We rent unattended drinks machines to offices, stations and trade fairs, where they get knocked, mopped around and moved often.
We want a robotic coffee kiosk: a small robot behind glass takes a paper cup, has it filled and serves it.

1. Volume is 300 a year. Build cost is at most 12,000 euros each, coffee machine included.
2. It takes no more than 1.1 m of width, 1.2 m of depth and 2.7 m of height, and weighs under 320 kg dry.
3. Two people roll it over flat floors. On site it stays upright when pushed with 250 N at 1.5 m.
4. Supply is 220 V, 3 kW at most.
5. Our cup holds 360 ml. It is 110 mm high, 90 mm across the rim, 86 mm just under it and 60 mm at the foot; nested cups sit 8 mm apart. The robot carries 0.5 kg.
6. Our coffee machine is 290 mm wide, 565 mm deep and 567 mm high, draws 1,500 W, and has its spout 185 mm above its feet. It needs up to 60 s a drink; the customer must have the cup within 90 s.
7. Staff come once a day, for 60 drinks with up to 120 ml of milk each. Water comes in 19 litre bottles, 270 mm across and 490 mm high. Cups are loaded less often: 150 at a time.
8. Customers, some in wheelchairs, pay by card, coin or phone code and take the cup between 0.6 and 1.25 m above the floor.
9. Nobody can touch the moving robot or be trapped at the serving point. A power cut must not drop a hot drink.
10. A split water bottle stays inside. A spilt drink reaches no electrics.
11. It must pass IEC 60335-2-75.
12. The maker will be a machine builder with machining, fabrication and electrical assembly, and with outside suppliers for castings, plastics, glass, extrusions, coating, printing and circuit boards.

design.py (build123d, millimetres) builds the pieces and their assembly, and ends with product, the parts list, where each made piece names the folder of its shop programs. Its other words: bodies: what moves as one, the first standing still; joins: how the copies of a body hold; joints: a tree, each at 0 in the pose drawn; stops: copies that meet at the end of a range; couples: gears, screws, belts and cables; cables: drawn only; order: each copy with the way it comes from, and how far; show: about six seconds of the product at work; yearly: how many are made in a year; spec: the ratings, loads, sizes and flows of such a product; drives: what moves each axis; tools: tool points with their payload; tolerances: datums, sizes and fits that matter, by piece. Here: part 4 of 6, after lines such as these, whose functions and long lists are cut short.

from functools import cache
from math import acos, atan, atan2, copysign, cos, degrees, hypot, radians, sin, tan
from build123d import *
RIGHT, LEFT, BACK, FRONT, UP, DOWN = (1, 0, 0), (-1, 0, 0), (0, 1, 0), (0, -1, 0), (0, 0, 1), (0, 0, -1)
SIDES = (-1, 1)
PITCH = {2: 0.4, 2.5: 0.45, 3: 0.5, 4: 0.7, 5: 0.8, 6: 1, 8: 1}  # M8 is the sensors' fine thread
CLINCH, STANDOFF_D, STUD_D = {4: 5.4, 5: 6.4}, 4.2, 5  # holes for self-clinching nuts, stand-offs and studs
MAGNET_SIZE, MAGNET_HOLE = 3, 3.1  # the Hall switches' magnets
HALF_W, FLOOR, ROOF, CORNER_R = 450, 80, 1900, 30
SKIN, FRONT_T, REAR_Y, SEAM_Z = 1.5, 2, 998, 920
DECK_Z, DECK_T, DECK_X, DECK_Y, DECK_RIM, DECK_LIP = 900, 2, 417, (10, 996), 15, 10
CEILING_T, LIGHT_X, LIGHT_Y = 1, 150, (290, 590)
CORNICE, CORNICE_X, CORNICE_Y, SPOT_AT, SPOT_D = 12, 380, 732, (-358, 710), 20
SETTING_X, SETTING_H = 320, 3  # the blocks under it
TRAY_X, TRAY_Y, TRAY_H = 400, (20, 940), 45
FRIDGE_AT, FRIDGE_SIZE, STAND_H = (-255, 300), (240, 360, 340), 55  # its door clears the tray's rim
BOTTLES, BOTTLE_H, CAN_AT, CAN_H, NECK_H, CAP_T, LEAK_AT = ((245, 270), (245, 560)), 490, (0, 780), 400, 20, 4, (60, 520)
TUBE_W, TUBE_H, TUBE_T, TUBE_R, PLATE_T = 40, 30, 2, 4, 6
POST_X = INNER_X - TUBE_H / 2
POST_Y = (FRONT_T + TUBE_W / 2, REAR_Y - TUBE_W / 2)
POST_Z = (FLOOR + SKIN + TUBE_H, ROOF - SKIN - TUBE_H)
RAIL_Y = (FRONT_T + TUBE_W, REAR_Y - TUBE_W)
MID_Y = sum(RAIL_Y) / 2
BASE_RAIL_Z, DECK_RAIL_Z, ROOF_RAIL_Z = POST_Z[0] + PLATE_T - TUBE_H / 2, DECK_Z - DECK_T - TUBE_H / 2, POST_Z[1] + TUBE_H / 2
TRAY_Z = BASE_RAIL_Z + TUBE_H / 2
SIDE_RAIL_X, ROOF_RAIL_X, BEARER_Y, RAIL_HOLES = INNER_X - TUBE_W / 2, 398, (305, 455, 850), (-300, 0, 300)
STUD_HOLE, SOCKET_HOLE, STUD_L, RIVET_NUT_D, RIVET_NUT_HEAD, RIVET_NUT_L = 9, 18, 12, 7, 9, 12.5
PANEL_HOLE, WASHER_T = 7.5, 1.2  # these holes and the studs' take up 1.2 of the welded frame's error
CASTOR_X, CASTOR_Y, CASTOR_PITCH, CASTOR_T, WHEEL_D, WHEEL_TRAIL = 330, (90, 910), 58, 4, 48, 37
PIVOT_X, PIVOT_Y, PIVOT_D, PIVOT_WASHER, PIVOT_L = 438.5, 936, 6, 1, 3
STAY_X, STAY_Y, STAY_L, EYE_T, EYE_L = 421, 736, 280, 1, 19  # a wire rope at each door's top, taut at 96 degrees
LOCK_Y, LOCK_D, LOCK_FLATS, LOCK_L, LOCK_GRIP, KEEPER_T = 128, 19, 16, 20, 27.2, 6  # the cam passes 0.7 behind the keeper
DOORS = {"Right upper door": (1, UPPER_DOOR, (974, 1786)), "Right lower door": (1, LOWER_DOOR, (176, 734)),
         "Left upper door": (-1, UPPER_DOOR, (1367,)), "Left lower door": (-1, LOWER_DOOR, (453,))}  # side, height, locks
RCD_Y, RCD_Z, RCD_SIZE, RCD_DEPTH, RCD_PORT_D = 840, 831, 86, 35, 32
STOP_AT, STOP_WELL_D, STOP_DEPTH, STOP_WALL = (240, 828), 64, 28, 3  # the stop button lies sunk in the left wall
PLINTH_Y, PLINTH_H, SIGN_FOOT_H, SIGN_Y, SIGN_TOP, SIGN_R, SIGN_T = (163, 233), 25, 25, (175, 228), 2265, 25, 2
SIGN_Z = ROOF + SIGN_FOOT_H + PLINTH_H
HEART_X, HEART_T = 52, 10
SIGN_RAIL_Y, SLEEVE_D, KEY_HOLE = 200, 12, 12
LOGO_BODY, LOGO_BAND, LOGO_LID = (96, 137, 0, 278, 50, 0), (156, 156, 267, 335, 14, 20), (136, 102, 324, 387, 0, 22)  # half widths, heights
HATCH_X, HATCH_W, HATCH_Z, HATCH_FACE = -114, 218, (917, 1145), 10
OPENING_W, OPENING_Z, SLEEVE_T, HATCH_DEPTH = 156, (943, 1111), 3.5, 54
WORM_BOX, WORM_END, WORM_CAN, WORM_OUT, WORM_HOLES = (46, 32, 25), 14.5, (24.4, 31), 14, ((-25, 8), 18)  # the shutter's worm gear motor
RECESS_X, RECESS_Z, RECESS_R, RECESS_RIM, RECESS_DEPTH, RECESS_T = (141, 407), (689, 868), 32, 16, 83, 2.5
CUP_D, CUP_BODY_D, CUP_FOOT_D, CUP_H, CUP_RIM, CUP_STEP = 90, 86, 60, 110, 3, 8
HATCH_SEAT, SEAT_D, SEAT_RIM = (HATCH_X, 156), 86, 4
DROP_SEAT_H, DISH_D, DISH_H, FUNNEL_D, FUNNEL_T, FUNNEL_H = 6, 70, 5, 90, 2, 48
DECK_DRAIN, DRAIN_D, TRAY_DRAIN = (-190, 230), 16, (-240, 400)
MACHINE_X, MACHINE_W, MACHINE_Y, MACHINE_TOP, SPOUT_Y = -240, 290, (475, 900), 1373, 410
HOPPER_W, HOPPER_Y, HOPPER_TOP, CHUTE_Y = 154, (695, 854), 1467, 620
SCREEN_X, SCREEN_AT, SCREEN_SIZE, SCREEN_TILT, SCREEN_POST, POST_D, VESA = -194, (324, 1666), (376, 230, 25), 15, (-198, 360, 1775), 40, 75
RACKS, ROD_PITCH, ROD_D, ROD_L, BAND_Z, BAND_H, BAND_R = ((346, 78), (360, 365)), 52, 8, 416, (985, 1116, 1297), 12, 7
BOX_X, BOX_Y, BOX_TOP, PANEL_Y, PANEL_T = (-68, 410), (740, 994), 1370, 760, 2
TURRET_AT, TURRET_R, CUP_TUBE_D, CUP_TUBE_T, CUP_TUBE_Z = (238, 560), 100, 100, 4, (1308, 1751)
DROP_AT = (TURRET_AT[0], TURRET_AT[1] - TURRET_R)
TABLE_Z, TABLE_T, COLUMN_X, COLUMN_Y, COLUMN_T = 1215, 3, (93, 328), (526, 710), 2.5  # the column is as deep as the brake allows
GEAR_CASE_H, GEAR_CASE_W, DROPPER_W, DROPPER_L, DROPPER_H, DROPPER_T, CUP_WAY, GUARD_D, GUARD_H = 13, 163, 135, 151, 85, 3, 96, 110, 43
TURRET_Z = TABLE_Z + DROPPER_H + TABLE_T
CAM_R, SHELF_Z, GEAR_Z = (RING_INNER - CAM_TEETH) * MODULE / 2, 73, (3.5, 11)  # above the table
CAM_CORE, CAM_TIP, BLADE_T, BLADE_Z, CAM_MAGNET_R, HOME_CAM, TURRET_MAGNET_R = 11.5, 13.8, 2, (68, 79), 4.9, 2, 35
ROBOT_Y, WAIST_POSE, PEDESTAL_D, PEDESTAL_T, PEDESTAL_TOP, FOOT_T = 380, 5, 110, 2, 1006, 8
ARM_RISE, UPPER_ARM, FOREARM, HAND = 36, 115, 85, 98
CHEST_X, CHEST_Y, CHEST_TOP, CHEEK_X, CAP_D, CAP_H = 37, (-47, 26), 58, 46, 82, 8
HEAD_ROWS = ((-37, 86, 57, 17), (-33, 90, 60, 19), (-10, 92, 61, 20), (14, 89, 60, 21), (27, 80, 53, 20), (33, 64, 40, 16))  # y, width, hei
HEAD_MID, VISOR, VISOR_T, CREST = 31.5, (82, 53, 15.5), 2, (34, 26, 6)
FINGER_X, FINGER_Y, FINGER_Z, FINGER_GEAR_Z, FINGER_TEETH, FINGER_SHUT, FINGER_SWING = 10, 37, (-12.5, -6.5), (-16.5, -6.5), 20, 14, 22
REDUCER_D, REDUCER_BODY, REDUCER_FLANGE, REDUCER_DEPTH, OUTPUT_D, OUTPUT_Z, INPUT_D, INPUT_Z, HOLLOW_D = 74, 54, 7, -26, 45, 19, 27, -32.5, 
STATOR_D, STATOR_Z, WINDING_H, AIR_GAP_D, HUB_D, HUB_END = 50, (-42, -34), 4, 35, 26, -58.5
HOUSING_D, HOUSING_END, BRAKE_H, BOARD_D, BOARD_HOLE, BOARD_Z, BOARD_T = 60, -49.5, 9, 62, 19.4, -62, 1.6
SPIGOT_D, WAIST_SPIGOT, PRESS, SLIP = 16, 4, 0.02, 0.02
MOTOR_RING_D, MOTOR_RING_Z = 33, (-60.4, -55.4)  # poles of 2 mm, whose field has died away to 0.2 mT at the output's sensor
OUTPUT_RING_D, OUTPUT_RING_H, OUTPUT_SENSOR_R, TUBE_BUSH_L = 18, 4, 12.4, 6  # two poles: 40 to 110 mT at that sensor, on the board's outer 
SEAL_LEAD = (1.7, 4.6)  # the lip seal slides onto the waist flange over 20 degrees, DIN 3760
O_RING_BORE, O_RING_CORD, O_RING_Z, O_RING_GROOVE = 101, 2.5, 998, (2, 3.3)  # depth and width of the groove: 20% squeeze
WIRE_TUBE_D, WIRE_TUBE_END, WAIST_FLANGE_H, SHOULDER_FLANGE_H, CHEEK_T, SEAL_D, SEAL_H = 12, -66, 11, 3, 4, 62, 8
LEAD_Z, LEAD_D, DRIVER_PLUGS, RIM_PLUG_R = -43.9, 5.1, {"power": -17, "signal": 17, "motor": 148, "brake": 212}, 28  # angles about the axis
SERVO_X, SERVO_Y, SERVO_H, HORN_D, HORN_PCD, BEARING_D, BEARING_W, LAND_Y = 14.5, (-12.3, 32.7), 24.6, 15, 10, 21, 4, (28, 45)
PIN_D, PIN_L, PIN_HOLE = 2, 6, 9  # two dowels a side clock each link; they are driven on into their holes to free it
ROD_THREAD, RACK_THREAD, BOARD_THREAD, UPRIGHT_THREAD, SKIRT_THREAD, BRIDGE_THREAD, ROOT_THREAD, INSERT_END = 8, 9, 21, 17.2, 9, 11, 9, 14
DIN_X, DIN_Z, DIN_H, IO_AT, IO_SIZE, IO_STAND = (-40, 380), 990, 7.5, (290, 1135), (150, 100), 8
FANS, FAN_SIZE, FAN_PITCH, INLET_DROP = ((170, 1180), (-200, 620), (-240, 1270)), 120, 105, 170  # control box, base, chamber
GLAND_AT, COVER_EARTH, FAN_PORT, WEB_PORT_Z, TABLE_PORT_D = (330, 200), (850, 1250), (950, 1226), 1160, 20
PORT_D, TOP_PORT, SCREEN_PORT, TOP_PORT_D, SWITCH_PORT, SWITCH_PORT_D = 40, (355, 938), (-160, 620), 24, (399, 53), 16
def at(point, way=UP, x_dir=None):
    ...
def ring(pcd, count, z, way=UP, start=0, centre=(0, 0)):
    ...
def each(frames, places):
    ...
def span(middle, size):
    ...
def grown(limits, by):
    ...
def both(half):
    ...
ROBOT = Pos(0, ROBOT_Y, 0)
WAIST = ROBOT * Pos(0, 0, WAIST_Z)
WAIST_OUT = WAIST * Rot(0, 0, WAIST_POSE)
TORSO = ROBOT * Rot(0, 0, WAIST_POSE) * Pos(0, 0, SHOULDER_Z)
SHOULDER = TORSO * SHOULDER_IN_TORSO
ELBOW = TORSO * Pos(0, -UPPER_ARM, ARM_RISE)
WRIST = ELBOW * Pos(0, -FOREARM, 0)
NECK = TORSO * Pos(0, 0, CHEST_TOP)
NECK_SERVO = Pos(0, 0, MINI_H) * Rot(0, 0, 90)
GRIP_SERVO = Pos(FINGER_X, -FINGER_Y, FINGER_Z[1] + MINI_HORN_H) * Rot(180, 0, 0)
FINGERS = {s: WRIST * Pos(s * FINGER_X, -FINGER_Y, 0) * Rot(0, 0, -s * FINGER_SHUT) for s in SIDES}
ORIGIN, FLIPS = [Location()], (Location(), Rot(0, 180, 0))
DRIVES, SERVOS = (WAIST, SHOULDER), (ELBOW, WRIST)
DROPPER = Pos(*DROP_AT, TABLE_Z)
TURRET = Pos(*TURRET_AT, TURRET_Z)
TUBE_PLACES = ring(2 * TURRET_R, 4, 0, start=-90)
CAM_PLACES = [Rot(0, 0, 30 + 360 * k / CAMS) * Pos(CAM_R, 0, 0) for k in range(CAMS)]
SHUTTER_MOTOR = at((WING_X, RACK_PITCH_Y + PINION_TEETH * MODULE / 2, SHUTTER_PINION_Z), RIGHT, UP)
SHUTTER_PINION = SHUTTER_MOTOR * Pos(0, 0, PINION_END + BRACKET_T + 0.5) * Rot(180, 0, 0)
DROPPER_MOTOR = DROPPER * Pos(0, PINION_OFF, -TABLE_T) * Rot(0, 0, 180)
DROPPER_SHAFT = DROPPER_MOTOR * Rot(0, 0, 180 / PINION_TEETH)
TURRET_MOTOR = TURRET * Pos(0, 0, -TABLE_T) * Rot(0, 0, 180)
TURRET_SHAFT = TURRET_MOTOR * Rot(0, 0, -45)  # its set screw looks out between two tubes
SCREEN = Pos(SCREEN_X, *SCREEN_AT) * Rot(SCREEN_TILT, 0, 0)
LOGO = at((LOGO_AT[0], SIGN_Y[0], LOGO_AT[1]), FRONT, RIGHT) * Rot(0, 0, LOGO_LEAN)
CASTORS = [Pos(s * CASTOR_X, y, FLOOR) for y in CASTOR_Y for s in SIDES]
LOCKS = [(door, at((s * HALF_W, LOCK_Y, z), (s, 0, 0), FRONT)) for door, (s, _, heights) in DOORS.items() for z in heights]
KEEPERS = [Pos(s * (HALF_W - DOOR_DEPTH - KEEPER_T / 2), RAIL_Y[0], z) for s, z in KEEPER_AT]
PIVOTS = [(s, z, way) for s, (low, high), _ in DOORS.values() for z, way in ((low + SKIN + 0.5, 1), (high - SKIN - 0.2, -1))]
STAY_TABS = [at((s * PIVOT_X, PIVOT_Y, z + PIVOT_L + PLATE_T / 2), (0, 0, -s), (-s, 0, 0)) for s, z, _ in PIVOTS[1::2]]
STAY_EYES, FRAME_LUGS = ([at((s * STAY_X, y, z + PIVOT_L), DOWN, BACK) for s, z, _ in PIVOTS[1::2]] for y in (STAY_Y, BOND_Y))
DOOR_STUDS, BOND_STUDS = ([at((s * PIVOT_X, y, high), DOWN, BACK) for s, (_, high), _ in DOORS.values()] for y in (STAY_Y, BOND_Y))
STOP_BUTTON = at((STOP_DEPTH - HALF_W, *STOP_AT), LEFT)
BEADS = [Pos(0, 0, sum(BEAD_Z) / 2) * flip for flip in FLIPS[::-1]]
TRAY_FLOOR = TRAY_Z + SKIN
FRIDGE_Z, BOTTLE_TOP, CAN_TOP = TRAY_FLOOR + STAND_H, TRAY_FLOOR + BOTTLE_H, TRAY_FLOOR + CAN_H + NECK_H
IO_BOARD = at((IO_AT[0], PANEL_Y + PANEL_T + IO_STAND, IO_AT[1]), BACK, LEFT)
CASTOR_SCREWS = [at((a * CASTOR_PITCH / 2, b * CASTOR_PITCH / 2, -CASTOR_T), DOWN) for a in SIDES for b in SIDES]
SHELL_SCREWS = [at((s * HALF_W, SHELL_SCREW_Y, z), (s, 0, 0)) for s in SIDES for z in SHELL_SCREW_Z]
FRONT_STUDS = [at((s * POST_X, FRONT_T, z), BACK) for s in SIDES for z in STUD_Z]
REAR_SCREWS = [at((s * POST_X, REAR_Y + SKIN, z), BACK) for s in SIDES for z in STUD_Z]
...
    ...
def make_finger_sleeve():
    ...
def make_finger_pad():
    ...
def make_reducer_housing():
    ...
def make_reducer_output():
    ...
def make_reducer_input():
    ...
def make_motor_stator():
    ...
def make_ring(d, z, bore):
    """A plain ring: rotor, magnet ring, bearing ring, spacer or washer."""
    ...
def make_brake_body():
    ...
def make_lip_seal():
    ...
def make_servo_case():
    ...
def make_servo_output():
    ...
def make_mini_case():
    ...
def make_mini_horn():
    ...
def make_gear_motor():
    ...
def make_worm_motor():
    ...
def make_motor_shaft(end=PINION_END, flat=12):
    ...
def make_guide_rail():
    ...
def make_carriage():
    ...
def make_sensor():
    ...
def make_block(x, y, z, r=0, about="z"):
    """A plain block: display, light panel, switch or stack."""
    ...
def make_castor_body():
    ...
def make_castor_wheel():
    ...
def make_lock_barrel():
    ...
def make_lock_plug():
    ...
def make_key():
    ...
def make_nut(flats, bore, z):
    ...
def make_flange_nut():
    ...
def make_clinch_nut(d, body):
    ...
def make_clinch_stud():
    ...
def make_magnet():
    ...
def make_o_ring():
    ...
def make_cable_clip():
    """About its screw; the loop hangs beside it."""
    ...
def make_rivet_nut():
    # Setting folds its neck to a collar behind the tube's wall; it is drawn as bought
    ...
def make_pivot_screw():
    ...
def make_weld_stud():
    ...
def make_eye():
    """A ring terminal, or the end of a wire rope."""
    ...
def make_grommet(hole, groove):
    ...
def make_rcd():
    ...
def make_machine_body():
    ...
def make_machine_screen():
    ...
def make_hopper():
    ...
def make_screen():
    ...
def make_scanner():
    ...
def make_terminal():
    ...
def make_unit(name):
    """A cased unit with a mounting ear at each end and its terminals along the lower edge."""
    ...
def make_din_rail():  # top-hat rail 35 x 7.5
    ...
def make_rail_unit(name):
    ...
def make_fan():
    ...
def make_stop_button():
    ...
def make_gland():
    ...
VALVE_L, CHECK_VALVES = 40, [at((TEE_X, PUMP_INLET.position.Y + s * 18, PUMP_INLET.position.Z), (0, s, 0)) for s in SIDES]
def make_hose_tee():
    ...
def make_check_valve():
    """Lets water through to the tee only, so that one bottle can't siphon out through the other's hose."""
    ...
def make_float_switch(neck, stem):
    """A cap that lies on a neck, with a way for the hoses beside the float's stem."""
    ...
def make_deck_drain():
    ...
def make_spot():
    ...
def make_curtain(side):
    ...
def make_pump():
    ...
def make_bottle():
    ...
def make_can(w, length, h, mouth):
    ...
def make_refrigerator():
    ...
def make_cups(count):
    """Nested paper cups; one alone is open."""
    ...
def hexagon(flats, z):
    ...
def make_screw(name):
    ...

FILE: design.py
def make_dowel(d, length):
    with BuildPart() as pin:
        disc(d, (0, length))
        chamfer(pin.edges().filter_by(GeomType.CIRCLE), 0.1 * d)
    return pin.part


def make_pillar():
    with BuildPart() as pillar:
        extrude(hexagon(10, 0), amount=DROPPER_H)
        drill([at((0, 0, 0), DOWN), at((0, 0, DROPPER_H))], 4, 10)
    return pillar.part


# Every set of screws: its kind and its places. Those of the robot, the motors, the pump, the fans and the door pivots go in with thread locker, which also seals the pedestal's cap.
SCREWS = {
    "castors": ("Cap screw M6x12", each(CASTORS, CASTOR_SCREWS)),
    "shell": ("Button screw M5x16", SHELL_SCREWS),
    "rear panel": ("Button screw M5x16", each(REAR_SCREWS, [Pos(0, 0, WASHER_T)])),
    "deck": ("Button screw M5x16", each(DECK_SCREWS, [Pos(0, 0, WASHER_T)])),
    "ceiling": ("Button screw M5x16", CEILING_SCREWS),
    "screen post": ("Button screw M5x16", POST_SCREWS),
    "clips": ("Button screw M5x16", CLIP_SCREWS),
    "beads": ("Button screw M5x16", BEAD_SCREWS),
    "stays": ("Button screw M5x8", each(STAY_EYES + FRAME_LUGS, [Pos(0, 0, EYE_T)])),
    "machine": ("Button screw M5x10", MACHINE_SCREWS),
    "column": ("Button screw M5x10", COLUMN_SCREWS),
    "control box": ("Button screw M5x10", BOX_SCREWS),
    "sign": ("Cap screw M5x60", SIGN_SCREWS),
    "screen": ("Button screw M4x8", each([SCREEN], VESA_SCREWS)),
    "scanner": ("Button screw M4x12", SCANNER_SCREWS),
    "rods": ("Button screw M4x8", ROD_SCREWS),
    "pump": ("Button screw M4x8", PUMP_SCREWS),
    "units": ("Button screw M4x8", UNIT_SCREWS + DIN_SCREWS),
    "service cover": ("Button screw M4x8", SERVICE_SCREWS),
    "fans": ("Button screw M4x12", FAN_SCREWS),
    "rcd": ("Button screw M4x12", RCD_SCREWS),
    "terminal": ("Button screw M4x12", TERMINAL_SCREWS),
    "pillar feet": ("Button screw M4x8", [at((x, y, TABLE_Z - TABLE_T), DOWN) for x, y in PILLARS]),
    "turret floor": ("Countersunk screw M4x10", [at((x, y, TURRET_Z)) for x, y in PILLARS]),
    "dropper": ("Button screw M3x20", each([DROPPER], DROPPER_SCREWS)),
    "io board": ("Button screw M3x6", each([IO_BOARD], IO_SCREWS)),
    "curtain": ("Button screw M3x6", CURTAIN_SCREWS),
    "hatch": ("Tapping screw 2.9x13", HATCH_SCREWS),
    "guide rail": ("Cap screw M3x6", RAIL_SCREWS),
    "stops": ("Cap screw M5x6", STOP_SCREWS),
    "carriage": ("Button screw M3x8", CARRIAGE_SCREWS),
    "rack": ("Button screw M3x8", RACK_SCREWS),
    "shutter motor": ("Button screw M3x6", each([SHUTTER_MOTOR], WORM_SCREWS)),
    "dropper motor": ("Countersunk screw M3x6", each([DROPPER_MOTOR], MOTOR_SCREWS)),
    "turret motor": ("Countersunk screw M3x6", each([TURRET_MOTOR], MOTOR_SCREWS)),
    "shutter pinion": ("Set screw M3x4", [SHUTTER_PINION * SET_SCREW]),
    "dropper pinion": ("Set screw M3x4", [DROPPER_SHAFT * SET_SCREW]),
    "turret hub": ("Set screw M3x4", [TURRET_SHAFT * SET_SCREW]),
    "pedestal": ("Cap screw M6x16", each([ROBOT], PEDESTAL_SCREWS)),
    "seal cap": ("Countersunk screw M3x20", each([ROBOT], CAP_SCREWS)),
    "waist reducer": ("Cap screw M3x20", each([WAIST], REDUCER_SCREWS)),
    "shoulder reducer": ("Cap screw M3x20", each([SHOULDER], REDUCER_SCREWS)),
    "waist hub": ("Button screw M3x30", each([WAIST], HUB_SCREWS)),
    "shoulder hub": ("Button screw M3x30", each([SHOULDER], HUB_SCREWS)),
    "waist board": ("Cap screw M2.5x20", each([WAIST], BOARD_SCREWS)),
    "shoulder board": ("Cap screw M2.5x20", each([SHOULDER], BOARD_SCREWS)),
    "torso foot": ("Cap screw M3x25", each([TORSO], FOOT_SCREWS)),
    "upright": ("Countersunk screw M4x16", each([TORSO], UPRIGHT_SCREWS)),
    "torso shells": ("Button screw M3x8", each([TORSO], SKIRT_SCREWS)),
    "cheek": ("Button screw M3x10", each([TORSO], CHEEK_SCREWS)),
    "bridge": ("Countersunk screw M3x10", each([TORSO], BRIDGE_SCREWS)),
    "arm root": ("Button screw M3x8", each([TORSO], ROOT_SCREWS)),
    "chest": ("Button screw M3x12", each([TORSO], CHEST_SCREWS)),
    "cheek covers": ("Tapping screw 2.9x16", each([TORSO], COVER_SCREWS)),
    "elbow plates": ("Countersunk screw M3x8", each([ELBOW], each(FLIPS, PLATE_SCREWS))),
    "wrist plates": ("Countersunk screw M3x8", each([WRIST], each(FLIPS, PLATE_SCREWS))),
    "elbow unit": ("Button screw M3x6", each([ELBOW], each(FLIPS, LINK_SCREWS))),
    "wrist unit": ("Button screw M3x6", each([WRIST], each(FLIPS, LINK_SCREWS))),
    "forearm": ("Pan screw M2x8", each([ELBOW], FORK_SCREWS)),
    "palm": ("Pan screw M2x8", each([WRIST], PALM_SCREWS)),
    "neck servo": ("Pan screw M2x6", each([NECK * NECK_SERVO], MINI_SCREWS)),
    "grip servo": ("Pan screw M2x6", each([WRIST * GRIP_SERVO], MINI_SCREWS[2:])),
    "head": ("Pan screw M2x6", each([NECK], HEAD_SCREWS)),
    "finger": ("Pan screw M2x14", each([FINGERS[1]], FINGER_SCREWS)),
    "finger pivot": ("Tapping screw 2.9x13", [WRIST * PIVOT_SCREW]),
    "palm lid": ("Tapping screw 2.2x9.5", each([WRIST], LID_SCREWS)),
}


# The links' dowels, what each set is fast in, and how
PINS = {"arm root": (each([TORSO], ROOT_PINS), ["Arm bridge-1"] * 4, "press"),
        **{f"{name} unit": (each([joint], each(FLIPS, LINK_PINS)), [f"Bearing plate-{2 * n + k}" for k in (1, 1, 2, 2)], "press") for n, (name, joint) in enumerate(zip(("elbow", "wrist"), SERVOS))},
        **{name: (each([joint], FORK_PINS), [f"Arm servo output-{n}"] * 4, "glue") for n, (name, joint) in enumerate(zip(("forearm", "palm"), SERVOS), 1)}}


def copies(part, places):
    return [place * part for place in places]


def screws(name):
    return copies(make_screw(name), [p for kind, places in SCREWS.values() if kind == name for p in places])


if __name__ == "__main__":
    here = Location()
    pivots = [at((s * PIVOT_X, PIVOT_Y, z), (0, 0, way), (way, 0, 0)) for s, z, way in PIVOTS]
    locks = [place for _, place in LOCKS]
    stacks = each([TURRET], TUBE_PLACES)
    bearings = [joint * flip * at((SERVO_X, 0, 0), RIGHT) for joint in SERVOS for flip in FLIPS]
    gland, ceiling = at((GLAND_AT[0], REAR_Y + SKIN, GLAND_AT[1]), BACK), POST_Z[1] - CEILING_T
    assembly = Compound(children=[
        Pos(-POST_X, POST_Y[0], 0) * make_front_post(-1),  # Left front post-1
        Pos(POST_X, POST_Y[0], 0) * make_front_post(1),  # Right front post-1
        *copies(make_rear_post(), [Pos(s * POST_X, POST_Y[1], 0) for s in SIDES]),  # Rear post

        *copies(make_cross_rail(), [Pos(0, y, z) * flip for z, flip in zip(grown(POST_Z, TUBE_H / 2), FLIPS) for y in POST_Y]),  # Cross rail
        *copies(make_deck_rail(), [Pos(0, y, DECK_RAIL_Z) for y in POST_Y]),  # Deck rail
        *copies(make_long_rail(), [Pos(x, MID_Y, BASE_RAIL_Z) for x in (-CASTOR_X, CASTOR_X, 0)] + [Pos(s * SIDE_RAIL_X, MID_Y, DECK_RAIL_Z) for s in SIDES]),  # Long rail
        *copies(make_roof_rail(), [Pos(s * ROOF_RAIL_X, MID_Y, ROOF_RAIL_Z) for s in SIDES]),  # Roof rail
        Pos(SCREEN_POST[0], MID_Y, ROOF_RAIL_Z) * make_screen_rail(),  # Screen rail-1
        Pos(0, SIGN_RAIL_Y, ROOF_RAIL_Z) * make_sign_rail(),  # Sign rail-1
        *copies(make_bearer(), [Pos(0, y, DECK_RAIL_Z) for y in BEARER_Y]),  # Bearer
        *copies(make_castor_plate(), CASTORS),  # Castor plate
        ROBOT * make_robot_plate(),  # Robot plate-1
        *copies(make_keeper(), KEEPERS),  # Keeper
        *copies(make_pivot_tab(), pivots[::2]),  # Pivot tab
        *copies(make_stay_tab(), STAY_TABS),  # Stay tab
        here * make_shutter_bracket(),  # Shutter bracket-1
        *copies(make_rivet_nut(), RIVET_NUTS),  # Rivet nut
        here * make_shell(False),  # Lower shell-1
        here * make_shell(True),  # Upper shell-1
        *copies(make_castor_body(), CASTORS),  # Castor
        *copies(make_castor_wheel(), CASTORS),  # Castor wheel
        here * make_front_panel(),  # Front panel-1
        here * make_front_pane(),  # Front pane-1
        *copies(make_glazing_bead(), BEADS),  # Glazing bead
        *copies(make_glazing_tape(), BEADS),  # Glazing tape
        *copies(make_block(both(50), (FRONT_T, DECK_Y[0]), (UNDER, UNDER + SETTING_H)), [Pos(x, 0, 0) for x in both(SETTING_X)]),  # Setting block
        *copies(make_weld_stud(), FRONT_STUDS),  # Weld stud
        *copies(make_flange_nut(), each(FRONT_STUDS, [Pos(0, 0, TUBE_T)])),  # Front nut
        here * make_recess(),  # Recess-1
        here * make_terminal(),  # Payment terminal-1
        here * make_rear_panel(),  # Rear panel-1
        here * make_rear_liner(),  # Rear liner-1
        here * make_service_cover(),  # Service cover-1
        *copies(make_ring(15, (0, WASHER_T), 5.3), PANEL_WASHERS),  # Panel washer
        *copies(make_fan(), [at((x, REAR_Y, z), BACK, RIGHT) for x, z in FANS]),  # Fan
        gland * make_gland(),  # Mains gland-1
        gland * make_nut(26, 20, (-SKIN - 5, -SKIN)),  # Gland nut-1
        here * make_rcd(),  # Mains switch-1
        here * make_switch_guard(),  # Switch guard-1
        RCD_GROMMET * make_grommet(RCD_PORT_D, SKIN),  # Switch grommet-1
        here * make_door("Right upper door"),  # Right upper door-1
        here * make_door("Right lower door"),  # Right lower door-1
        here * make_door("Left upper door"),  # Left upper door-1
        here * make_door("Left lower door"),  # Left lower door-1
        here * make_side_pane(),  # Side pane-1
        here * make_door_liner(),  # Door liner-1
        *copies(make_pivot_screw(), pivots),  # Pivot screw
        *copies(make_ring(12, (-PIVOT_L, PIVOT_WASHER - PIVOT_L), 6.4), pivots[::2]),  # Pivot washer
        *copies(make_eye(), DOOR_EYES + STAY_EYES),  # Stay eye
        *copies(make_lock_barrel(), locks),  # Lock barrel
        *copies(make_nut(22, LOCK_D, (-SKIN - 3, -SKIN)), locks),  # Lock nut
        *copies(make_lock_plug(), locks),  # Lock plug
        *copies(make_key(), locks[4:]),  # Key
        *copies(make_sensor(), DOOR_SWITCHES + [SHUTTER_SWITCH]),  # Door switch
        here * make_deck(),  # Deck-1
        *copies(make_grommet(PORT_D, DECK_T), DECK_GROMMETS),  # Deck grommet
        *copies(make_grommet(SWITCH_PORT_D, DECK_T), [*SWITCH_GROMMETS, DRAIN_GROMMET, *RAIL_GROMMETS]),  # Small grommet
        *copies(make_grommet(TOP_PORT_D, SKIN), TOP_GROMMETS),  # Top grommet
        WEB_GROMMET * make_grommet(SWITCH_PORT_D, COLUMN_T),  # Column grommet-1
        TABLE_GROMMET * make_grommet(TABLE_PORT_D, TABLE_T),  # Table grommet-1
        CURTAIN_GROMMET * make_grommet(SWITCH_PORT_D, SKIN),  # Hatch grommet-1
        Pos(*DECK_DRAIN, DECK_Z) * make_deck_drain(),  # Deck drain-1
        Pos(*DECK_DRAIN, UNDER) * make_nut(22, DRAIN_D, (-5, 0)),  # Drain nut-1
        here * make_slot_collar(),  # Slot collar-1
        *copies(make_cable_clip(), CLIP_SCREWS),  # Cable clip
        *copies(make_clinch_stud(), DOOR_STUDS + EARTH_STUDS),  # Clinch stud
        *copies(make_eye(), EARTH_LUGS + FRAME_LUGS),  # Earth lug
        *copies(make_flange_nut(), each(DOOR_EYES + EARTH_LUGS, [Pos(0, 0, EYE_T)])),  # Stud nut
        here * make_ceiling(),  # Ceiling-1
        here * make_block(both(LIGHT_X + 8), grown(LIGHT_Y, 8), (POST_Z[1], POST_Z[1] + 10)),  # Light panel-1
        Pos(*SPOT_AT, ceiling) * make_spot(),  # Spot light-1
        Pos(0, CORNICE_Y + CORNICE / 2, ceiling) * make_cornice(CORNICE_L[0]),  # Rear cornice-1
        *copies(make_cornice(CORNICE_L[1]), [Pos(x, (CORNICE_Y + RAIL_Y[0]) / 2, ceiling) * Rot(0, 0, 90) for x in both(CORNICE_X + CORNICE / 2)]),  # Side cornice
        here * make_leak_tray(),  # Leak tray-1
        *copies(make_tray_end(), [Pos(0, y, TRAY_Z) for y in (TRAY_Y[0] + SKIN, TRAY_Y[1])]),  # Tray end
        Pos(*FRIDGE_AT, FRIDGE_Z) * make_fridge_stand(),  # Fridge stand-1
        Pos(*LEAK_AT, TRAY_FLOOR) * make_block(both(20), both(12), (0, 14), 4),  # Leak sensor-1
        *copies(make_sign_foot(), [Pos(p.position.X, p.position.Y, ROOF) for p in SIGN_SCREWS]),  # Sign foot
        Pos(0, sum(PLINTH_Y) / 2, SIGN_Z - PLINTH_H / 2) * make_plinth(),  # Plinth-1
        *copies(make_plinth_cap(), [Pos(s * (HALF_W - SIGN_T / 2), sum(PLINTH_Y) / 2, SIGN_Z - PLINTH_H / 2) for s in SIDES]),  # Plinth cap
        here * make_sign_face(),  # Sign face-1
        *copies(make_clinch_nut(5, 8.7), M5_NUTS),  # Clinch nut M5
        *copies(make_clinch_nut(4, 7.9), M4_NUTS),  # Clinch nut M4
        here * make_sign_band(),  # Sign band-1
        here * make_sign_back(),  # Sign back-1
        LOGO * make_ornament(),  # Ornament-1
        LOGO * make_ornament_face(LOGO_BODY),  # Ornament cup-1
        LOGO * make_ornament_face(LOGO_BAND),  # Ornament band-1
        LOGO * make_ornament_face(LOGO_LID),  # Ornament lid-1
        LOGO * Pos(HEART_X, 0, 0) * make_heart(),  # Heart-1
        here * make_hatch_frame(),  # Hatch frame-1
        here * make_hatch_box(),  # Hatch box-1
        here * make_curtain(-1),  # Curtain receiver-1
        here * make_curtain(1),  # Curtain emitter-1
        *copies(make_shutter_guide(), [Pos(HATCH_X, 0, sum(OPENING_Z) / 2) * flip for flip in FLIPS]),  # Shutter guide
        here * make_shutter(),  # Shutter-1
        SHUTTER_FLAG * make_shutter_flag(),  # Shutter flag-1
        here * make_rack(),  # Rack-1
        here * make_guide_rail(),  # Guide rail-1
        here * make_carriage(),  # Carriage-1
        SHUTTER_MOTOR * make_worm_motor(),  # Shutter motor-1
        SHUTTER_MOTOR * Rot(0, 0, 180) * make_motor_shaft(WORM_OUT, 11),  # Shutter motor shaft-1
        *copies(make_pinion(), [SHUTTER_PINION, DROPPER_SHAFT]),  # Pinion
        *copies(make_sensor(), HALL_SWITCHES.values()),  # Hall switch
        *copies(make_magnet(), [SHUTTER_MAGNET, DROPPER * CAM_PLACES[HOME_CAM] * CAM_MAGNET, *each([TURRET], TURRET_MAGNETS)]),  # Magnet
        *copies(make_sensor(), CUP_SENSORS.values()),  # Cup sensor
        *copies(make_nut(13, 8, (0, 4)), SENSOR_NUTS),  # Sensor nut
        Pos(*HATCH_SEAT, DECK_Z) * make_hatch_seat(),  # Hatch seat-1
        Pos(*DROP_AT, DECK_Z) * make_drop_seat(),  # Drop seat-1
        Pos(*DROP_AT, DECK_Z + DROP_SEAT_H) * make_drop_sleeve(),  # Drop sleeve-1
        Pos(*DROP_AT, DECK_Z + DROP_SEAT_H) * make_cups(1),  # Cup-1
        here * make_scanner(),  # Code scanner-1
        *copies(make_rack_rod(), [Pos(p.position.X, p.position.Y, DECK_Z) for p in ROD_SCREWS]),  # Rack rod
        *copies(make_rack_band(), [Pos(x, y, z) for x, y in RACKS for z in BAND_Z]),  # Rack band
        Pos(*RACKS[0], DECK_Z) * make_block(both(21), both(21), (0, 390), 8),  # Sugar sachets-1
        Pos(*RACKS[1], DECK_Z) * make_block(both(21), both(21), (0, 540), 8),  # Creamer sachets-1
        here * make_machine_body(),  # Coffee machine-1
        here * make_machine_screen(),  # Machine screen-1
        here * make_block(span(MACHINE_X + MACHINE_W / 2 - 0.5, 1), (603, 684), (DECK_Z + 8, MACHINE_TOP)),  # Machine door-1
        here * make_hopper(),  # Bean hopper-1
        here * make_block(span(MACHINE_X, HOPPER_W), HOPPER_Y, (HOPPER_TOP - 6, HOPPER_TOP), 6),  # Hopper lid-1
        SCREEN * make_screen(),  # Screen-1
        SCREEN * make_screen_bracket(),  # Screen bracket-1
        Pos(*SCREEN_POST[:2], 0) * make_screen_post(),  # Screen post-1
        here * make_post_flange(),  # Post flange-1
        here * make_control_cover(),  # Control cover-1
        here * make_control_plate(),  # Control plate-1
        here * make_unit("Motion supply"),  # Motion supply-1
        here * make_unit("Logic supply"),  # Logic supply-1
        here * make_unit("Vending computer"),  # Vending computer-1
        here * make_din_rail(),  # Top-hat rail-1
        here * make_rail_unit("Breakers"),  # Breakers-1
        here * make_rail_unit("Terminal blocks"),  # Terminal blocks-1
        here * make_rail_unit("Contactor"),  # Contactor-1
        here * make_rail_unit("Safety relay"),  # Safety relay-1
        here * make_rail_unit("Machine contactor"),  # Machine contactor-1
        here * make_rail_unit("Servo supply"),  # Servo supply-1
        here * make_rail_unit("Motion buffer"),  # Motion buffer-1
        here * make_rail_unit("Logic buffer"),  # Logic buffer-1
        IO_BOARD * make_io_board(),  # IO board-1
        *copies(make_ring(STANDOFF_D, (0, PANEL_T + IO_STAND), 3), each(each([IO_BOARD], IO_SCREWS), [Pos(0, 0, -BOARD_T - IO_STAND - PANEL_T)])),  # Stand-off
        STOP_BUTTON * make_stop_well(),  # Stop well-1
        STOP_BUTTON * make_stop_button(),  # Stop button-1
        STOP_BUTTON * make_nut(28, 22, (-STOP_WALL - 6, -STOP_WALL)),  # Stop button nut-1
        here * make_pump(),  # Water pump-1
        here * make_hose_tee(),  # Hose tee-1
        *copies(make_check_valve(), CHECK_VALVES),  # Check valve
        *copies(make_bottle(), [Pos(x, y, TRAY_FLOOR) for x, y in BOTTLES]),  # Water bottle
        *copies(make_float_switch(44, BOTTLE_H - 10), [Pos(x, y, BOTTLE_TOP) for x, y in BOTTLES]),  # Water switch
        here * make_splash_wall(),  # Splash wall-1
        here * make_splash_panel(),  # Splash panel-1
        Pos(*CAN_AT, TRAY_FLOOR) * make_can(200, 280, CAN_H, 50),  # Waste can-1
        Pos(*CAN_AT, CAN_TOP) * make_float_switch(50, 90),  # Waste switch-1
        Pos(MACHINE_X, CHUTE_Y + 10, TRAY_FLOOR) * make_can(250, 280, 600, 0),  # Grounds bin-1
        Pos(*FRIDGE_AT, FRIDGE_Z) * make_refrigerator(),  # Milk refrigerator-1
        here * make_column(),  # Dispenser column-1
        here * make_column_trim(),  # Column trim-1
        here * make_table(),  # Dispenser table-1
        DROPPER_MOTOR * make_gear_motor(),  # Dropper motor-1
        DROPPER_SHAFT * make_motor_shaft(),  # Dropper motor shaft-1
        DROPPER * make_dropper_base(),  # Dropper base-1
        DROPPER * make_ring_gear(),  # Ring gear-1
        *copies(make_scroll_cam(), each([DROPPER], CAM_PLACES)),  # Scroll cam
        DROPPER * make_dropper_body(),  # Dropper body-1
        *copies(make_pillar(), [Pos(x, y, TABLE_Z) for x, y in PILLARS]),  # Pillar
        TURRET * make_turret_floor(),  # Turret floor-1
        TURRET_MOTOR * make_gear_motor(),  # Turret motor-1
        TURRET_SHAFT * make_motor_shaft(),  # Turret motor shaft-1
        TURRET_SHAFT * make_turret_hub(),  # Turret hub-1
        TURRET * make_carousel(),  # Carousel-1
        *copies(make_cup_tube(), each(stacks, [Pos(0, 0, CUP_TUBE_Z[0] - TURRET_Z)])),  # Cup tube
        Pos(*TURRET_AT, CUP_TUBE_Z[1]) * make_tube_plate(),  # Tube plate-1
        Pos(*TURRET_AT, CUP_TUBE_Z[1]) * make_top_plate(),  # Top plate-1
        DROPPER * Pos(0, 0, SHELF_Z + CUP_RIM - CUP_H) * make_cups(55),  # Front cup stack-1
        stacks[1] * make_cups(25),  # Right cup stack-1
        stacks[3] * make_cups(22),  # Left cup stack-1
        ROBOT * make_pedestal_foot(),  # Pedestal foot-1
        ROBOT * make_pedestal_tube(),  # Pedestal tube-1
        WAIST * make_pedestal_shelf(),  # Pedestal shelf-1
        *copies(make_dowel(5, 16), each([ROBOT], PEDESTAL_DOWELS)),  # Pedestal dowel
        ROBOT * make_seal_cap(),  # Seal cap-1
        ROBOT * Pos(0, 0, SEAL_Z) * make_lip_seal(),  # Lip seal-1
        ROBOT * Pos(0, 0, O_RING_Z) * make_o_ring(),  # O-ring-1
        WAIST * make_reducer_housing(),  # Waist reducer-1
        WAIST_OUT * make_reducer_output(),  # Waist reducer output-1
        WAIST * make_reducer_input(),  # Waist reducer input-1
        SHOULDER * make_reducer_housing(),  # Shoulder reducer-1
        SHOULDER * make_reducer_output(),  # Shoulder reducer output-1
        SHOULDER * make_reducer_input(),  # Shoulder reducer input-1
        *copies(make_motor_housing(), DRIVES),  # Motor housing
        *copies(make_ring(LEAD_D - 0.1, (-4.5, 0.5), LEAD_D - 1.1), each(DRIVES, [LEAD_HOLE])),  # Lead bush
        *copies(make_motor_stator(), DRIVES),  # Motor stator
        *copies(make_ring(AIR_GAP_D - 1.2, STATOR_Z, HUB_D), DRIVES),  # Motor rotor
        *copies(make_rotor_hub(), DRIVES),  # Rotor hub
        *copies(make_ring(MOTOR_RING_D, MOTOR_RING_Z, HUB_D), DRIVES),  # Motor magnet ring
        *copies(make_ring(OUTPUT_RING_D, (WIRE_TUBE_END, WIRE_TUBE_END + OUTPUT_RING_H), WIRE_TUBE_D + 0.05), DRIVES),  # Output magnet ring
        *copies(make_ring(HOLLOW_D + PRESS, (HUB_END, HUB_END + TUBE_BUSH_L), WIRE_TUBE_D + 0.1), DRIVES),  # Tube bush
        *copies(make_driver_board(), each(DRIVES, [Pos(0, 0, BOARD_Z) * Rot(180, 0, 0)])),  # Driver board
        *copies(make_ring(5, (-BOARD_T - HOUSING_END + BOARD_Z, -BOARD_T), 2.7), each([WAIST], BOARD_SCREWS)),  # Long spacer
        *copies(make_ring(5, (-BOARD_T - HOUSING_END + BOARD_Z + BRAKE_H, -BOARD_T), 2.7), each([SHOULDER], BOARD_SCREWS)),  # Short spacer
        SHOULDER * make_brake_body(),  # Brake-1
        SHOULDER * make_ring(33.6, (HUB_END + 3.2, HOUSING_END - 0.5), HUB_D),  # Brake disc-1
        WAIST_OUT * make_output_flange(WAIST_FLANGE_H, WAIST_SPIGOT, SEAL_LEAD),  # Waist flange-1
        SHOULDER * make_output_flange(SHOULDER_FLANGE_H, CHEEK_T),  # Shoulder flange-1
        WAIST * make_wire_tube(WAIST_FLANGE_H + WAIST_SPIGOT),  # Waist wire tube-1
        SHOULDER * make_wire_tube(SHOULDER_FLANGE_H + CHEEK_T),  # Shoulder wire tube-1
        TORSO * make_torso_foot(),  # Torso foot-1
        TORSO * make_torso_upright(),  # Torso upright-1
        *copies(make_dowel(3, 10), each([TORSO], UPRIGHT_DOWELS)),  # Upright dowel
        *copies(make_torso_shell(), [TORSO, TORSO * Rot(0, 0, 180)]),  # Torso shell
        TORSO * make_shoulder_cheek(),  # Shoulder cheek-1
        TORSO * make_arm_bridge(),  # Arm bridge-1
        TORSO * BRIDGE_DOWEL * make_dowel(3, 8),  # Bridge dowel-1
        TORSO * Pos(0, 0, ARM_RISE) * make_upper_arm(),  # Upper arm-1
        TORSO * make_chest(),  # Chest-1
        TORSO * make_cheek_cover(-1),  # Left cheek cover-1
        TORSO * make_cheek_cover(1),  # Right cheek cover-1
        *copies(make_shoulder_cap(), [TORSO * at((s * CHEEK_X, 0, 0), (s, 0, 0)) for s in SIDES]),  # Shoulder cap
        *copies(make_mini_case(), [NECK * NECK_SERVO, WRIST * GRIP_SERVO]),  # Small servo
        *copies(make_mini_horn(), [NECK * NECK_SERVO, WRIST * GRIP_SERVO * Rot(0, 0, FINGER_SHUT)]),  # Small servo horn
        NECK * make_head(),  # Head-1
        NECK * make_crest(),  # Crest-1
        NECK * make_visor(),  # Visor-1
        NECK * make_block(both(32), (HEAD_ROWS[0][0] + 1.5, HEAD_ROWS[0][0] + 6), span(HEAD_MID, 43)),  # Face display-1
        *copies(make_servo_case(), SERVOS),  # Arm servo
        *copies(make_servo_output(), SERVOS),  # Arm servo output
        *copies(make_bearing_plate(), each(SERVOS, FLIPS)),  # Bearing plate
        *copies(make_ring(BEARING_D, (0, BEARING_W), 18.1), bearings),  # Bearing outer ring
        *copies(make_ring(18, (0, BEARING_W), HORN_D), bearings),  # Bearing inner ring
        ELBOW * make_forearm(),  # Forearm-1
        *copies(make_dowel(PIN_D, PIN_L), [place * FLIPS[1] for places, *_ in PINS.values() for place in places]),  # Link dowel
        WRIST * make_palm(),  # Palm-1
        WRIST * make_palm_lid(),  # Palm lid-1
        FINGERS[-1] * make_finger(-1),  # Left finger-1
        FINGERS[1] * make_finger(1),  # Right finger-1

        *copies(make_finger_pad(), [FINGERS[-1] * Pos(0, 0, sum(FINGER_Z)) * Rot(0, 180, 0), FINGERS[1]]),  # Finger pad
        WRIST * Pos(-FINGER_X, -FINGER_Y, 0) * make_finger_sleeve(),  # Finger sleeve-1
        WRIST * PIVOT_SCREW * make_ring(12, (-1, 0), 3.2),  # Finger washer-1
        *screws("Cap screw M2.5x20"),  # Cap screw M2.5x20
        *screws("Cap screw M3x6"),  # Cap screw M3x6
        *screws("Cap screw M3x20"),  # Cap screw M3x20
        *screws("Cap screw M3x25"),  # Cap screw M3x25
        *screws("Cap screw M5x6"),  # Cap screw M5x6
        *screws("Cap screw M5x60"),  # Cap screw M5x60
        *screws("Cap screw M6x12"),  # Cap screw M6x12
        *screws("Cap screw M6x16"),  # Cap screw M6x16
        *screws("Button screw M3x6"),  # Button screw M3x6
        *screws("Button screw M3x8"),  # Button screw M3x8
        *screws("Button screw M3x10"),  # Button screw M3x10
        *screws("Button screw M3x12"),  # Button screw M3x12
        *screws("Button screw M3x20"),  # Button screw M3x20
        *screws("Button screw M3x30"),  # Button screw M3x30
        *screws("Button screw M4x8"),  # Button screw M4x8
        *screws("Button screw M4x12"),  # Button screw M4x12
        *screws("Button screw M5x8"),  # Button screw M5x8
        *screws("Button screw M5x10"),  # Button screw M5x10
        *screws("Button screw M5x16"),  # Button screw M5x16
        *screws("Countersunk screw M3x6"),  # Countersunk screw M3x6
        *screws("Countersunk screw M3x8"),  # Countersunk screw M3x8
        *screws("Countersunk screw M3x10"),  # Countersunk screw M3x10
        *screws("Countersunk screw M3x20"),  # Countersunk screw M3x20
        *screws("Countersunk screw M4x10"),  # Countersunk screw M4x10
        *screws("Countersunk screw M4x16"),  # Countersunk screw M4x16
        *screws("Pan screw M2x6"),  # Pan screw M2x6
        *screws("Pan screw M2x8"),  # Pan screw M2x8
        *screws("Pan screw M2x14"),  # Pan screw M2x14
        *screws("Tapping screw 2.2x9.5"),  # Tapping screw 2.2x9.5
        *screws("Tapping screw 2.9x13"),  # Tapping screw 2.9x13
        *screws("Tapping screw 2.9x16"),  # Tapping screw 2.9x16
        *screws("Set screw M3x4"),  # Set screw M3x4
    ])


# The product: helpers for its lists
def xyz(vector):
    return [round(v, 4) + 0.0 for v in Vector(vector)]


def point(frame, x=0, y=0, z=0):
    return xyz((frame * Pos(x, y, z)).position)


def heading(frame, way=UP):
    return xyz((frame * Pos(*way)).position - frame.position)


def nos(piece, *numbers):
    return [f"{piece}-{n}" for n in numbers]


def upto(piece, count):
    return nos(piece, *range(1, count + 1))


def ones(*pieces):
    return [f"{piece}-1" for piece in pieces]


def screw_set(group):
    """The copies of one set of screws, each with its place."""
    kind, places = SCREWS[group]
    before = sum(len(p) for name, (k, p) in list(SCREWS.items())[:list(SCREWS).index(group)] if k == kind)
    return {f"{kind}-{before + n + 1}": place for n, place in enumerate(places)}


def sets(*groups):
    return [name for group in groups for name in screw_set(group)]


def threads(places, d, start, end, male=False, pitch=None):
    return [{"male": male, "d": d, "pitch": pitch or PITCH[d], "from": point(p, z=-start), "to": point(p, z=-end)} for p in places]


def made(material, finish, *names, **more):
    return {name: {"folder": name.lower().replace(" ", "_"), "material": material, "finish": finish, **more} for name in names}


def bought(name, material, finish, grams, **more):
    return {"bought": name, "material": material, "finish": finish, "grams": grams, **more}


def joined(how, first, *others):
    return [[other, first, how] for other in others]


def pairs(how, firsts, seconds):
    return [[a, b, how] for a, b in zip(firsts, seconds)]


def hinge(name, on, frame, way=UP, limits=None, **more):
    """Moves the body of the same name."""
    return {"name": name, "type": "hinge", "on": on, "moves": more.pop("moves", name), "at": point(frame), "axis": heading(frame, way), **({"range": list(limits)} if limits else {}), **more}


def put(names, way=None, travel=60):
    return {"put": [names] if isinstance(names, str) else list(names), **({"from": xyz(way), "travel": travel} if way else {})}


def led(names, *moves):
    """Put in by several straight moves, listed from its place outward."""
    return {**put(names), "path": [xyz(move) for move in moves]}


def put_each(places, travel=60, way=UP):
    """Copies, each along its own axis: one step for each direction."""
    ways = {}
    for name, place in places.items():
        ways.setdefault(tuple(heading(place, way)), []).append(name)
    return [put(names, direction, travel) for direction, names in ways.items()]


def driven(*groups, room=8):
    return [step for group in groups for step in put_each(screw_set(group), float(SCREWS[group][0].split("x")[-1]) + room)]


def pin_set(group):
    """The copies of one set of dowels, each with its place."""
    before = sum(len(places) for places, *_ in list(PINS.values())[:list(PINS).index(group)])
    return {f"Link dowel-{before + n + 1}": place for n, place in enumerate(PINS[group][0])}


def pinned(group):
    """The dowels go in first, then the screws."""
    return put_each(pin_set(group), 2 * PIN_L) + driven(group)


def group(name, *steps):
    return {"group": name, "steps": list(steps)}


S235, DC01, STAINLESS, ALLOY, SHEET_ALLOY = "mild steel S235", "steel DC01", "stainless steel 304", "aluminium 6061-T6", "aluminium 5052-H32"
GREY, BLACK, GOLD, PINK, WHITE, BRUSHED = "#716e75 paint", "#1c1c1e paint", "#d9b98c paint", "#dc6fd0 paint", "#f2f2f4 paint", "stainless steel"
ARM_X, ARM_Y = heading(TORSO, RIGHT), heading(TORSO, BACK)
ARM_LEFT, ARM_FRONT = heading(TORSO, LEFT), heading(TORSO, FRONT)
DOOR_LOCKS = {door: [n + 1 for n, (name, _) in enumerate(LOCKS) if name == door] for door in DOORS}
WAIST_RATIO, SHOULDER_RATIO, STACK_LIFT = 50, 100, 123
DROP, SPOUT, HATCH = (round(degrees(atan2(x, ROBOT_Y - y)) - WAIST_POSE, 1) for x, y in (DROP_AT, (MACHINE_X, SPOUT_Y), HATCH_SEAT))  # the waist at each station
CUP_REACH, CUP_LIFT = hypot(DROP_AT[0], DROP_AT[1] - ROBOT_Y), 54
GRIP_Z = DECK_Z + DROP_SEAT_H + CUP_H - CUP_RIM - FINGER_Z[1] - 0.5  # the wrist, with the fingers under the rim
REDUCERS = {"Waist": "strain wave reducer, hollow unit 14, 50 to 1, 5.4 N m, bore 14", "Shoulder": "strain wave reducer, hollow unit 14, 100 to 1, 7.8 N m, bore 14"}
GEAR_MOTORS = {"Shutter": "self-locking worm gear motor 46 x 32, 12 V, 100 rpm, 0.18 N m", "Dropper": "gear motor 37 mm, 12 V, 76 rpm, 0.7 N m", "Turret": "gear motor 37 mm, 12 V, 10 rpm, 1 N m"}
MOTOR, BRAKE = "frameless servo motor 50 x 8, bore 26, 24 V, 0.25 N m at 1.7 A", "thin spring-applied brake 60 x 9, bore 26, 24 V 5 W, 0.3 N m"
ARM_SERVO, SMALL_SERVO = "bus servo 45 x 25 x 38, 12 V, 345 to 1, 4.9 N m stall, with encoder", "bus servo 34 x 20 x 26, 12 V, 288 to 1, 1 N m stall, with encoder"
CASTOR, LOCK, MACHINE = "levelling castor, wheel 48, plate 73 x 73, 250 kg", "cam lock 19 x 20, cam 35, offset 7, keyed alike", "bean-to-cup coffee machine 220 V 1500 W with thermostat and thermal fuse"
HIGH_TENSILE = ("Cap screw", "Set screw", "Button screw M3x10")  # all other screws are stainless, so that those of the rotors leave the magnets' fields alone
RAIL, BEARING = "miniature profile rail and carriage size 9, 208 long, stainless", "sealed ball bearing 6702, 15 x 21 x 4"
CURTAIN = "light curtain 140 high, beams at 10, 12 V 3 W, NPN"

PIECES = {
    **made(S235, GREY, "Left front post", "Right front post", "Rear post", "Cross rail", "Deck rail", "Long rail", "Roof rail", "Screen rail", "Sign rail", "Bearer",
           "Castor plate", "Robot plate", "Keeper", "Pivot tab", "Stay tab", "Shutter bracket", "Switch guard"),
    **made(DC01, GREY, "Lower shell", "Upper shell", "Rear panel", "Service cover", *DOORS),
    **made(DC01, BLACK, "Front panel", "Sign face", "Sign band", "Sign back"),
    **made(S235, GOLD, "Plinth", "Plinth cap", "Sign foot"),
    **made(DC01, WHITE, "Control cover"),
    **made("galvanised steel DX51D", "zinc steel", "Control plate"),
    **made(STAINLESS, BRUSHED, "Rear liner", "Door liner", "Deck", "Ceiling", "Leak tray", "Hatch box", "Rack rod", "Screen bracket", "Screen post", "Post flange",
           "Dispenser column", "Dispenser table", "Turret floor", "Pedestal foot", "Pedestal shelf", "Glazing bead", "Tray end", "Fridge stand", "Column trim",
           "Splash wall", "Splash panel"),
    **made("stainless steel 430", BRUSHED, "Shutter flag"),  # ferritic, for the inductive switch
    **made(STAINLESS, "polished stainless steel", "Pedestal tube"),
    **made("acrylic", "black plastic", "Ornament", "Visor", "Slot collar"),
    **made("acrylic", "#d9b98c plastic", "Ornament cup", "Ornament band", "Ornament lid"),
    **made("acrylic", "#e85fdc plastic", "Heart"),
    **made("acrylic", "clear", "Shutter", "Cup tube", "Tube plate", "Top plate", "Drop sleeve"),
    **made("ABS", "#dc6fd0 plastic", "Torso shell"),
    **made("ABS", "#dc6fd0 plastic", "Hatch frame", inside=BLACK),
    **made("ABS", "#1c1c1e plastic", "Recess"),
    **made("ABS", "#f2f2f4 plastic", "Shoulder cap", "Rack band"),
    **made("ABS", "#7c7a82 plastic", "Dropper base", "Dropper body", "Carousel"),
    **made("acetal (POM)", "white plastic", "Shutter guide"),
    **made("PA12", PINK, "Left cheek cover", "Right cheek cover", "Crest"),
    **made("PA12", WHITE, "Chest", "Head", "Palm", "Palm lid", "Scroll cam", "Left finger", "Right finger"),
    **made("PA12", "#f2c200 paint", "Stop well"),
    **made("PA12", "white plastic", "Ring gear"),
    **made("stainless steel 303", BRUSHED, "Rack", "Finger sleeve"),
    **made("brass C360", "brass", "Pinion", "Turret hub"),
    **made(ALLOY, "anodised aluminium", "Hatch seat", "Drop seat", "Seal cap", "Motor housing", "Rotor hub", "Waist flange", "Shoulder flange", "Torso foot", "Torso upright",
           "Shoulder cheek", "Arm bridge", "Bearing plate", "Rear cornice", "Side cornice"),
    **made("PC", "grey plastic", "Waist wire tube", "Shoulder wire tube"),
    **made(SHEET_ALLOY, "anodised aluminium", "Upper arm", "Forearm"),
    **made("FR4", "green", "IO board", "Driver board"),
    **made("rubber NBR", "black rubber", "Finger pad"),
    "Castor": bought(CASTOR, "aluminium", "aluminium", 560),
    "Castor wheel": bought(CASTOR, "nylon", "#c4c4c8 plastic", 70),
    "Front pane": bought("toughened glass 6 mm, cut to size, edges ground", "glass", "clear", 11400),
    "Side pane": bought("toughened glass 4 mm, cut to size, edges ground", "glass", "clear", 3400),
    "Glazing tape": bought("self-adhesive foam glazing tape 6 x 2", "foam EPDM", "black rubber", 2),
    "Setting block": bought("glazing block 100 x 8 x 3", "PVC", "grey plastic", 3),
    "Panel washer": bought("large washer 5.3 x 15 x 1.2, captive on its screw", "stainless steel", BRUSHED, 1.5),
    "Weld stud": bought("weld stud M5 x 12, ISO 13918 PT", "steel", "copper", 2, threads=threads(ORIGIN, 5, -1, -STUD_L, True)),
    **{name: bought("serrated flange lock nut M5, DIN 6923", "stainless steel", BRUSHED, 2, threads=threads(ORIGIN, 5, 0, -5)) for name in ("Front nut", "Stud nut")},
    **{f"Clinch nut M{d}": {"bought": f"CLINCH M{d}"} for d in CLINCH},
    "Clinch stud": {"bought": f"STUD M{STUD_D}x{STUD_L}"},
    "Stand-off": {"bought": f"STANDOFF M3x{PANEL_T + IO_STAND}"},
    "Magnet": {"bought": f"MAGNET {MAGNET_SIZE}x{MAGNET_SIZE}"},
    "O-ring": {"bought": f"ORING {O_RING_BORE}x{O_RING_CORD}", "material": "rubber NBR"},
    "Stay eye": bought(f"swaged eye M5 of a stainless wire rope 2 mm, {STAY_L} between its eyes", "stainless steel", BRUSHED, 2),
    "Cable clip": bought("rubber-lined steel clip for a bundle of 35, M5", "steel and rubber", "black rubber", 22),
    "Lead bush": bought("nylon bush 4 x 5 x 5", "nylon", "white plastic", 0.04),
    "Rivet nut": bought("blind rivet nut M5, countersunk head, sheet 1.5-3, steel", "steel", "zinc steel", 1.7, threads=threads(ORIGIN, 5, RIVET_NUT_L - 5.5, RIVET_NUT_L)),
    "Earth lug": bought("crimp ring terminal M5, 2.5 mm2", "copper", "tin", 1),
    **{name: bought(f"rubber grommet for a hole of {d}", "rubber EPDM", "black rubber", d / 8)
       for name, d in (("Deck grommet", PORT_D), ("Small grommet", SWITCH_PORT_D), ("Top grommet", TOP_PORT_D), ("Switch grommet", RCD_PORT_D), ("Column grommet", SWITCH_PORT_D), ("Table grommet", TABLE_PORT_D),
                       ("Hatch grommet", SWITCH_PORT_D))},
    "Deck drain": bought("flush drain fitting M16 with a tail for 10 mm hose", "stainless steel", BRUSHED, 20, threads=threads(ORIGIN, DRAIN_D, DECK_T, 12, True, 1.5)),
    "Drain nut": bought("lock nut M16 x 1.5", "stainless steel", BRUSHED, 8, threads=threads(ORIGIN, DRAIN_D, 0, 5, pitch=1.5)),
    "Payment terminal": bought("card and coin payment terminal 12 V 5 W", "ABS", "#2c2c30 plastic", 320, threads=threads(TERMINAL_SCREWS, 4, RECESS_T, INSERT_END)),
    "Fan": bought("axial fan 120 x 32, 12 V 3 W, with guard", "PBT", "black plastic", 190, threads=threads(ring(FAN_PITCH * 2 ** 0.5, 4, 0, start=45), 4, 0, INSERT_END)),
    "Mains gland": bought("cable gland M20 for cords of 6 to 11", "nylon", "black plastic", 10, threads=threads(ORIGIN, 20, 0, 10, True, 1.5)),
    "Gland nut": bought("gland lock nut M20", "nylon", "black plastic", 2, threads=threads(ORIGIN, 20, SKIN, SKIN + 5, pitch=1.5)),
    "Mains switch": bought("residual-current mains switch 230 V 16 A 30 mA, surface box 86 x 86", "PC", "black plastic", 220, threads=threads(RCD_SCREWS, 4, SKIN, INSERT_END)),
    "Pivot screw": bought("low-head shoulder screw 6 x 3, M5", "stainless steel", BRUSHED, 4, threads=threads(ORIGIN, 5, PIVOT_L, PIVOT_L + 7, True)),
    "Pivot washer": bought("thrust washer 6.4 x 12 x 1, PTFE", "PTFE", "white plastic", 0.2),
    "Lock barrel": bought(LOCK, "zinc die-cast", "chrome", 23, threads=threads(ORIGIN, LOCK_D, 0, LOCK_L, True, 1)),
    "Lock nut": bought("cam lock nut M19 x 1", "steel", "zinc steel", 3, threads=threads(ORIGIN, LOCK_D, SKIN, SKIN + 3, pitch=1)),
    "Lock plug": bought(LOCK, "zinc die-cast", "chrome", 27),
    "Key": bought(LOCK, "brass", "nickel", 7),
    "Door switch": bought("inductive safety switch M8, 12 V, range 3 mm", "stainless steel", BRUSHED, 10, threads=threads(ORIGIN, 8, 0, 30, True)),
    "Hall switch": bought("Hall effect sensor M8, 12 V, NPN, 10 mT", "stainless steel", BRUSHED, 10, threads=threads(ORIGIN, 8, 0, 30, True)),
    "Cup sensor": bought("diffuse photoelectric sensor M8, 12 V, NPN, range 45 mm", "stainless steel", BRUSHED, 10, threads=threads(ORIGIN, 8, 0, 30, True)),
    "Sensor nut": {"bought": "ISO4035 M8x1"},
    **{f"Curtain {end}": bought(CURTAIN, "aluminium", "black anodised aluminium", 60, threads=threads(CURTAIN_SCREWS[k:k + 2], 3, SKIN, 8)) for end, k in (("receiver", 0), ("emitter", 2))},
    "Water switch": bought("bottle cap with reed float switch 12 V, stem 480", "PP", "white plastic", 70),
    "Waste switch": bought("canister cap with reed float switch 12 V, stem 90", "PP", "white plastic", 45),
    "Leak sensor": bought("floor water sensor 12 V, NPN", "ABS", "white plastic", 25),
    "Spot light": bought("recessed LED spot 20 mm, 12 V 1 W", "aluminium", "white plastic", 14),
    "Light panel": bought("LED panel 316 x 316, 12 V 12 W", "aluminium and acrylic", "white plastic", 700),
    "Guide rail": bought(RAIL, "stainless steel 420", "ground steel", 79),
    "Carriage": bought(RAIL, "stainless steel 420", "ground steel", 16, threads=threads(CARRIAGE_SCREWS, 3, 5, 8.5)),
    **{f"{use} motor": bought(name, "steel", "zinc steel", 147 if use == "Shutter" else 163, threads=threads(WORM_SCREWS if use == "Shutter" else MOTOR_SCREWS, 3, TABLE_T, TABLE_T + 5))
       for use, name in GEAR_MOTORS.items()},
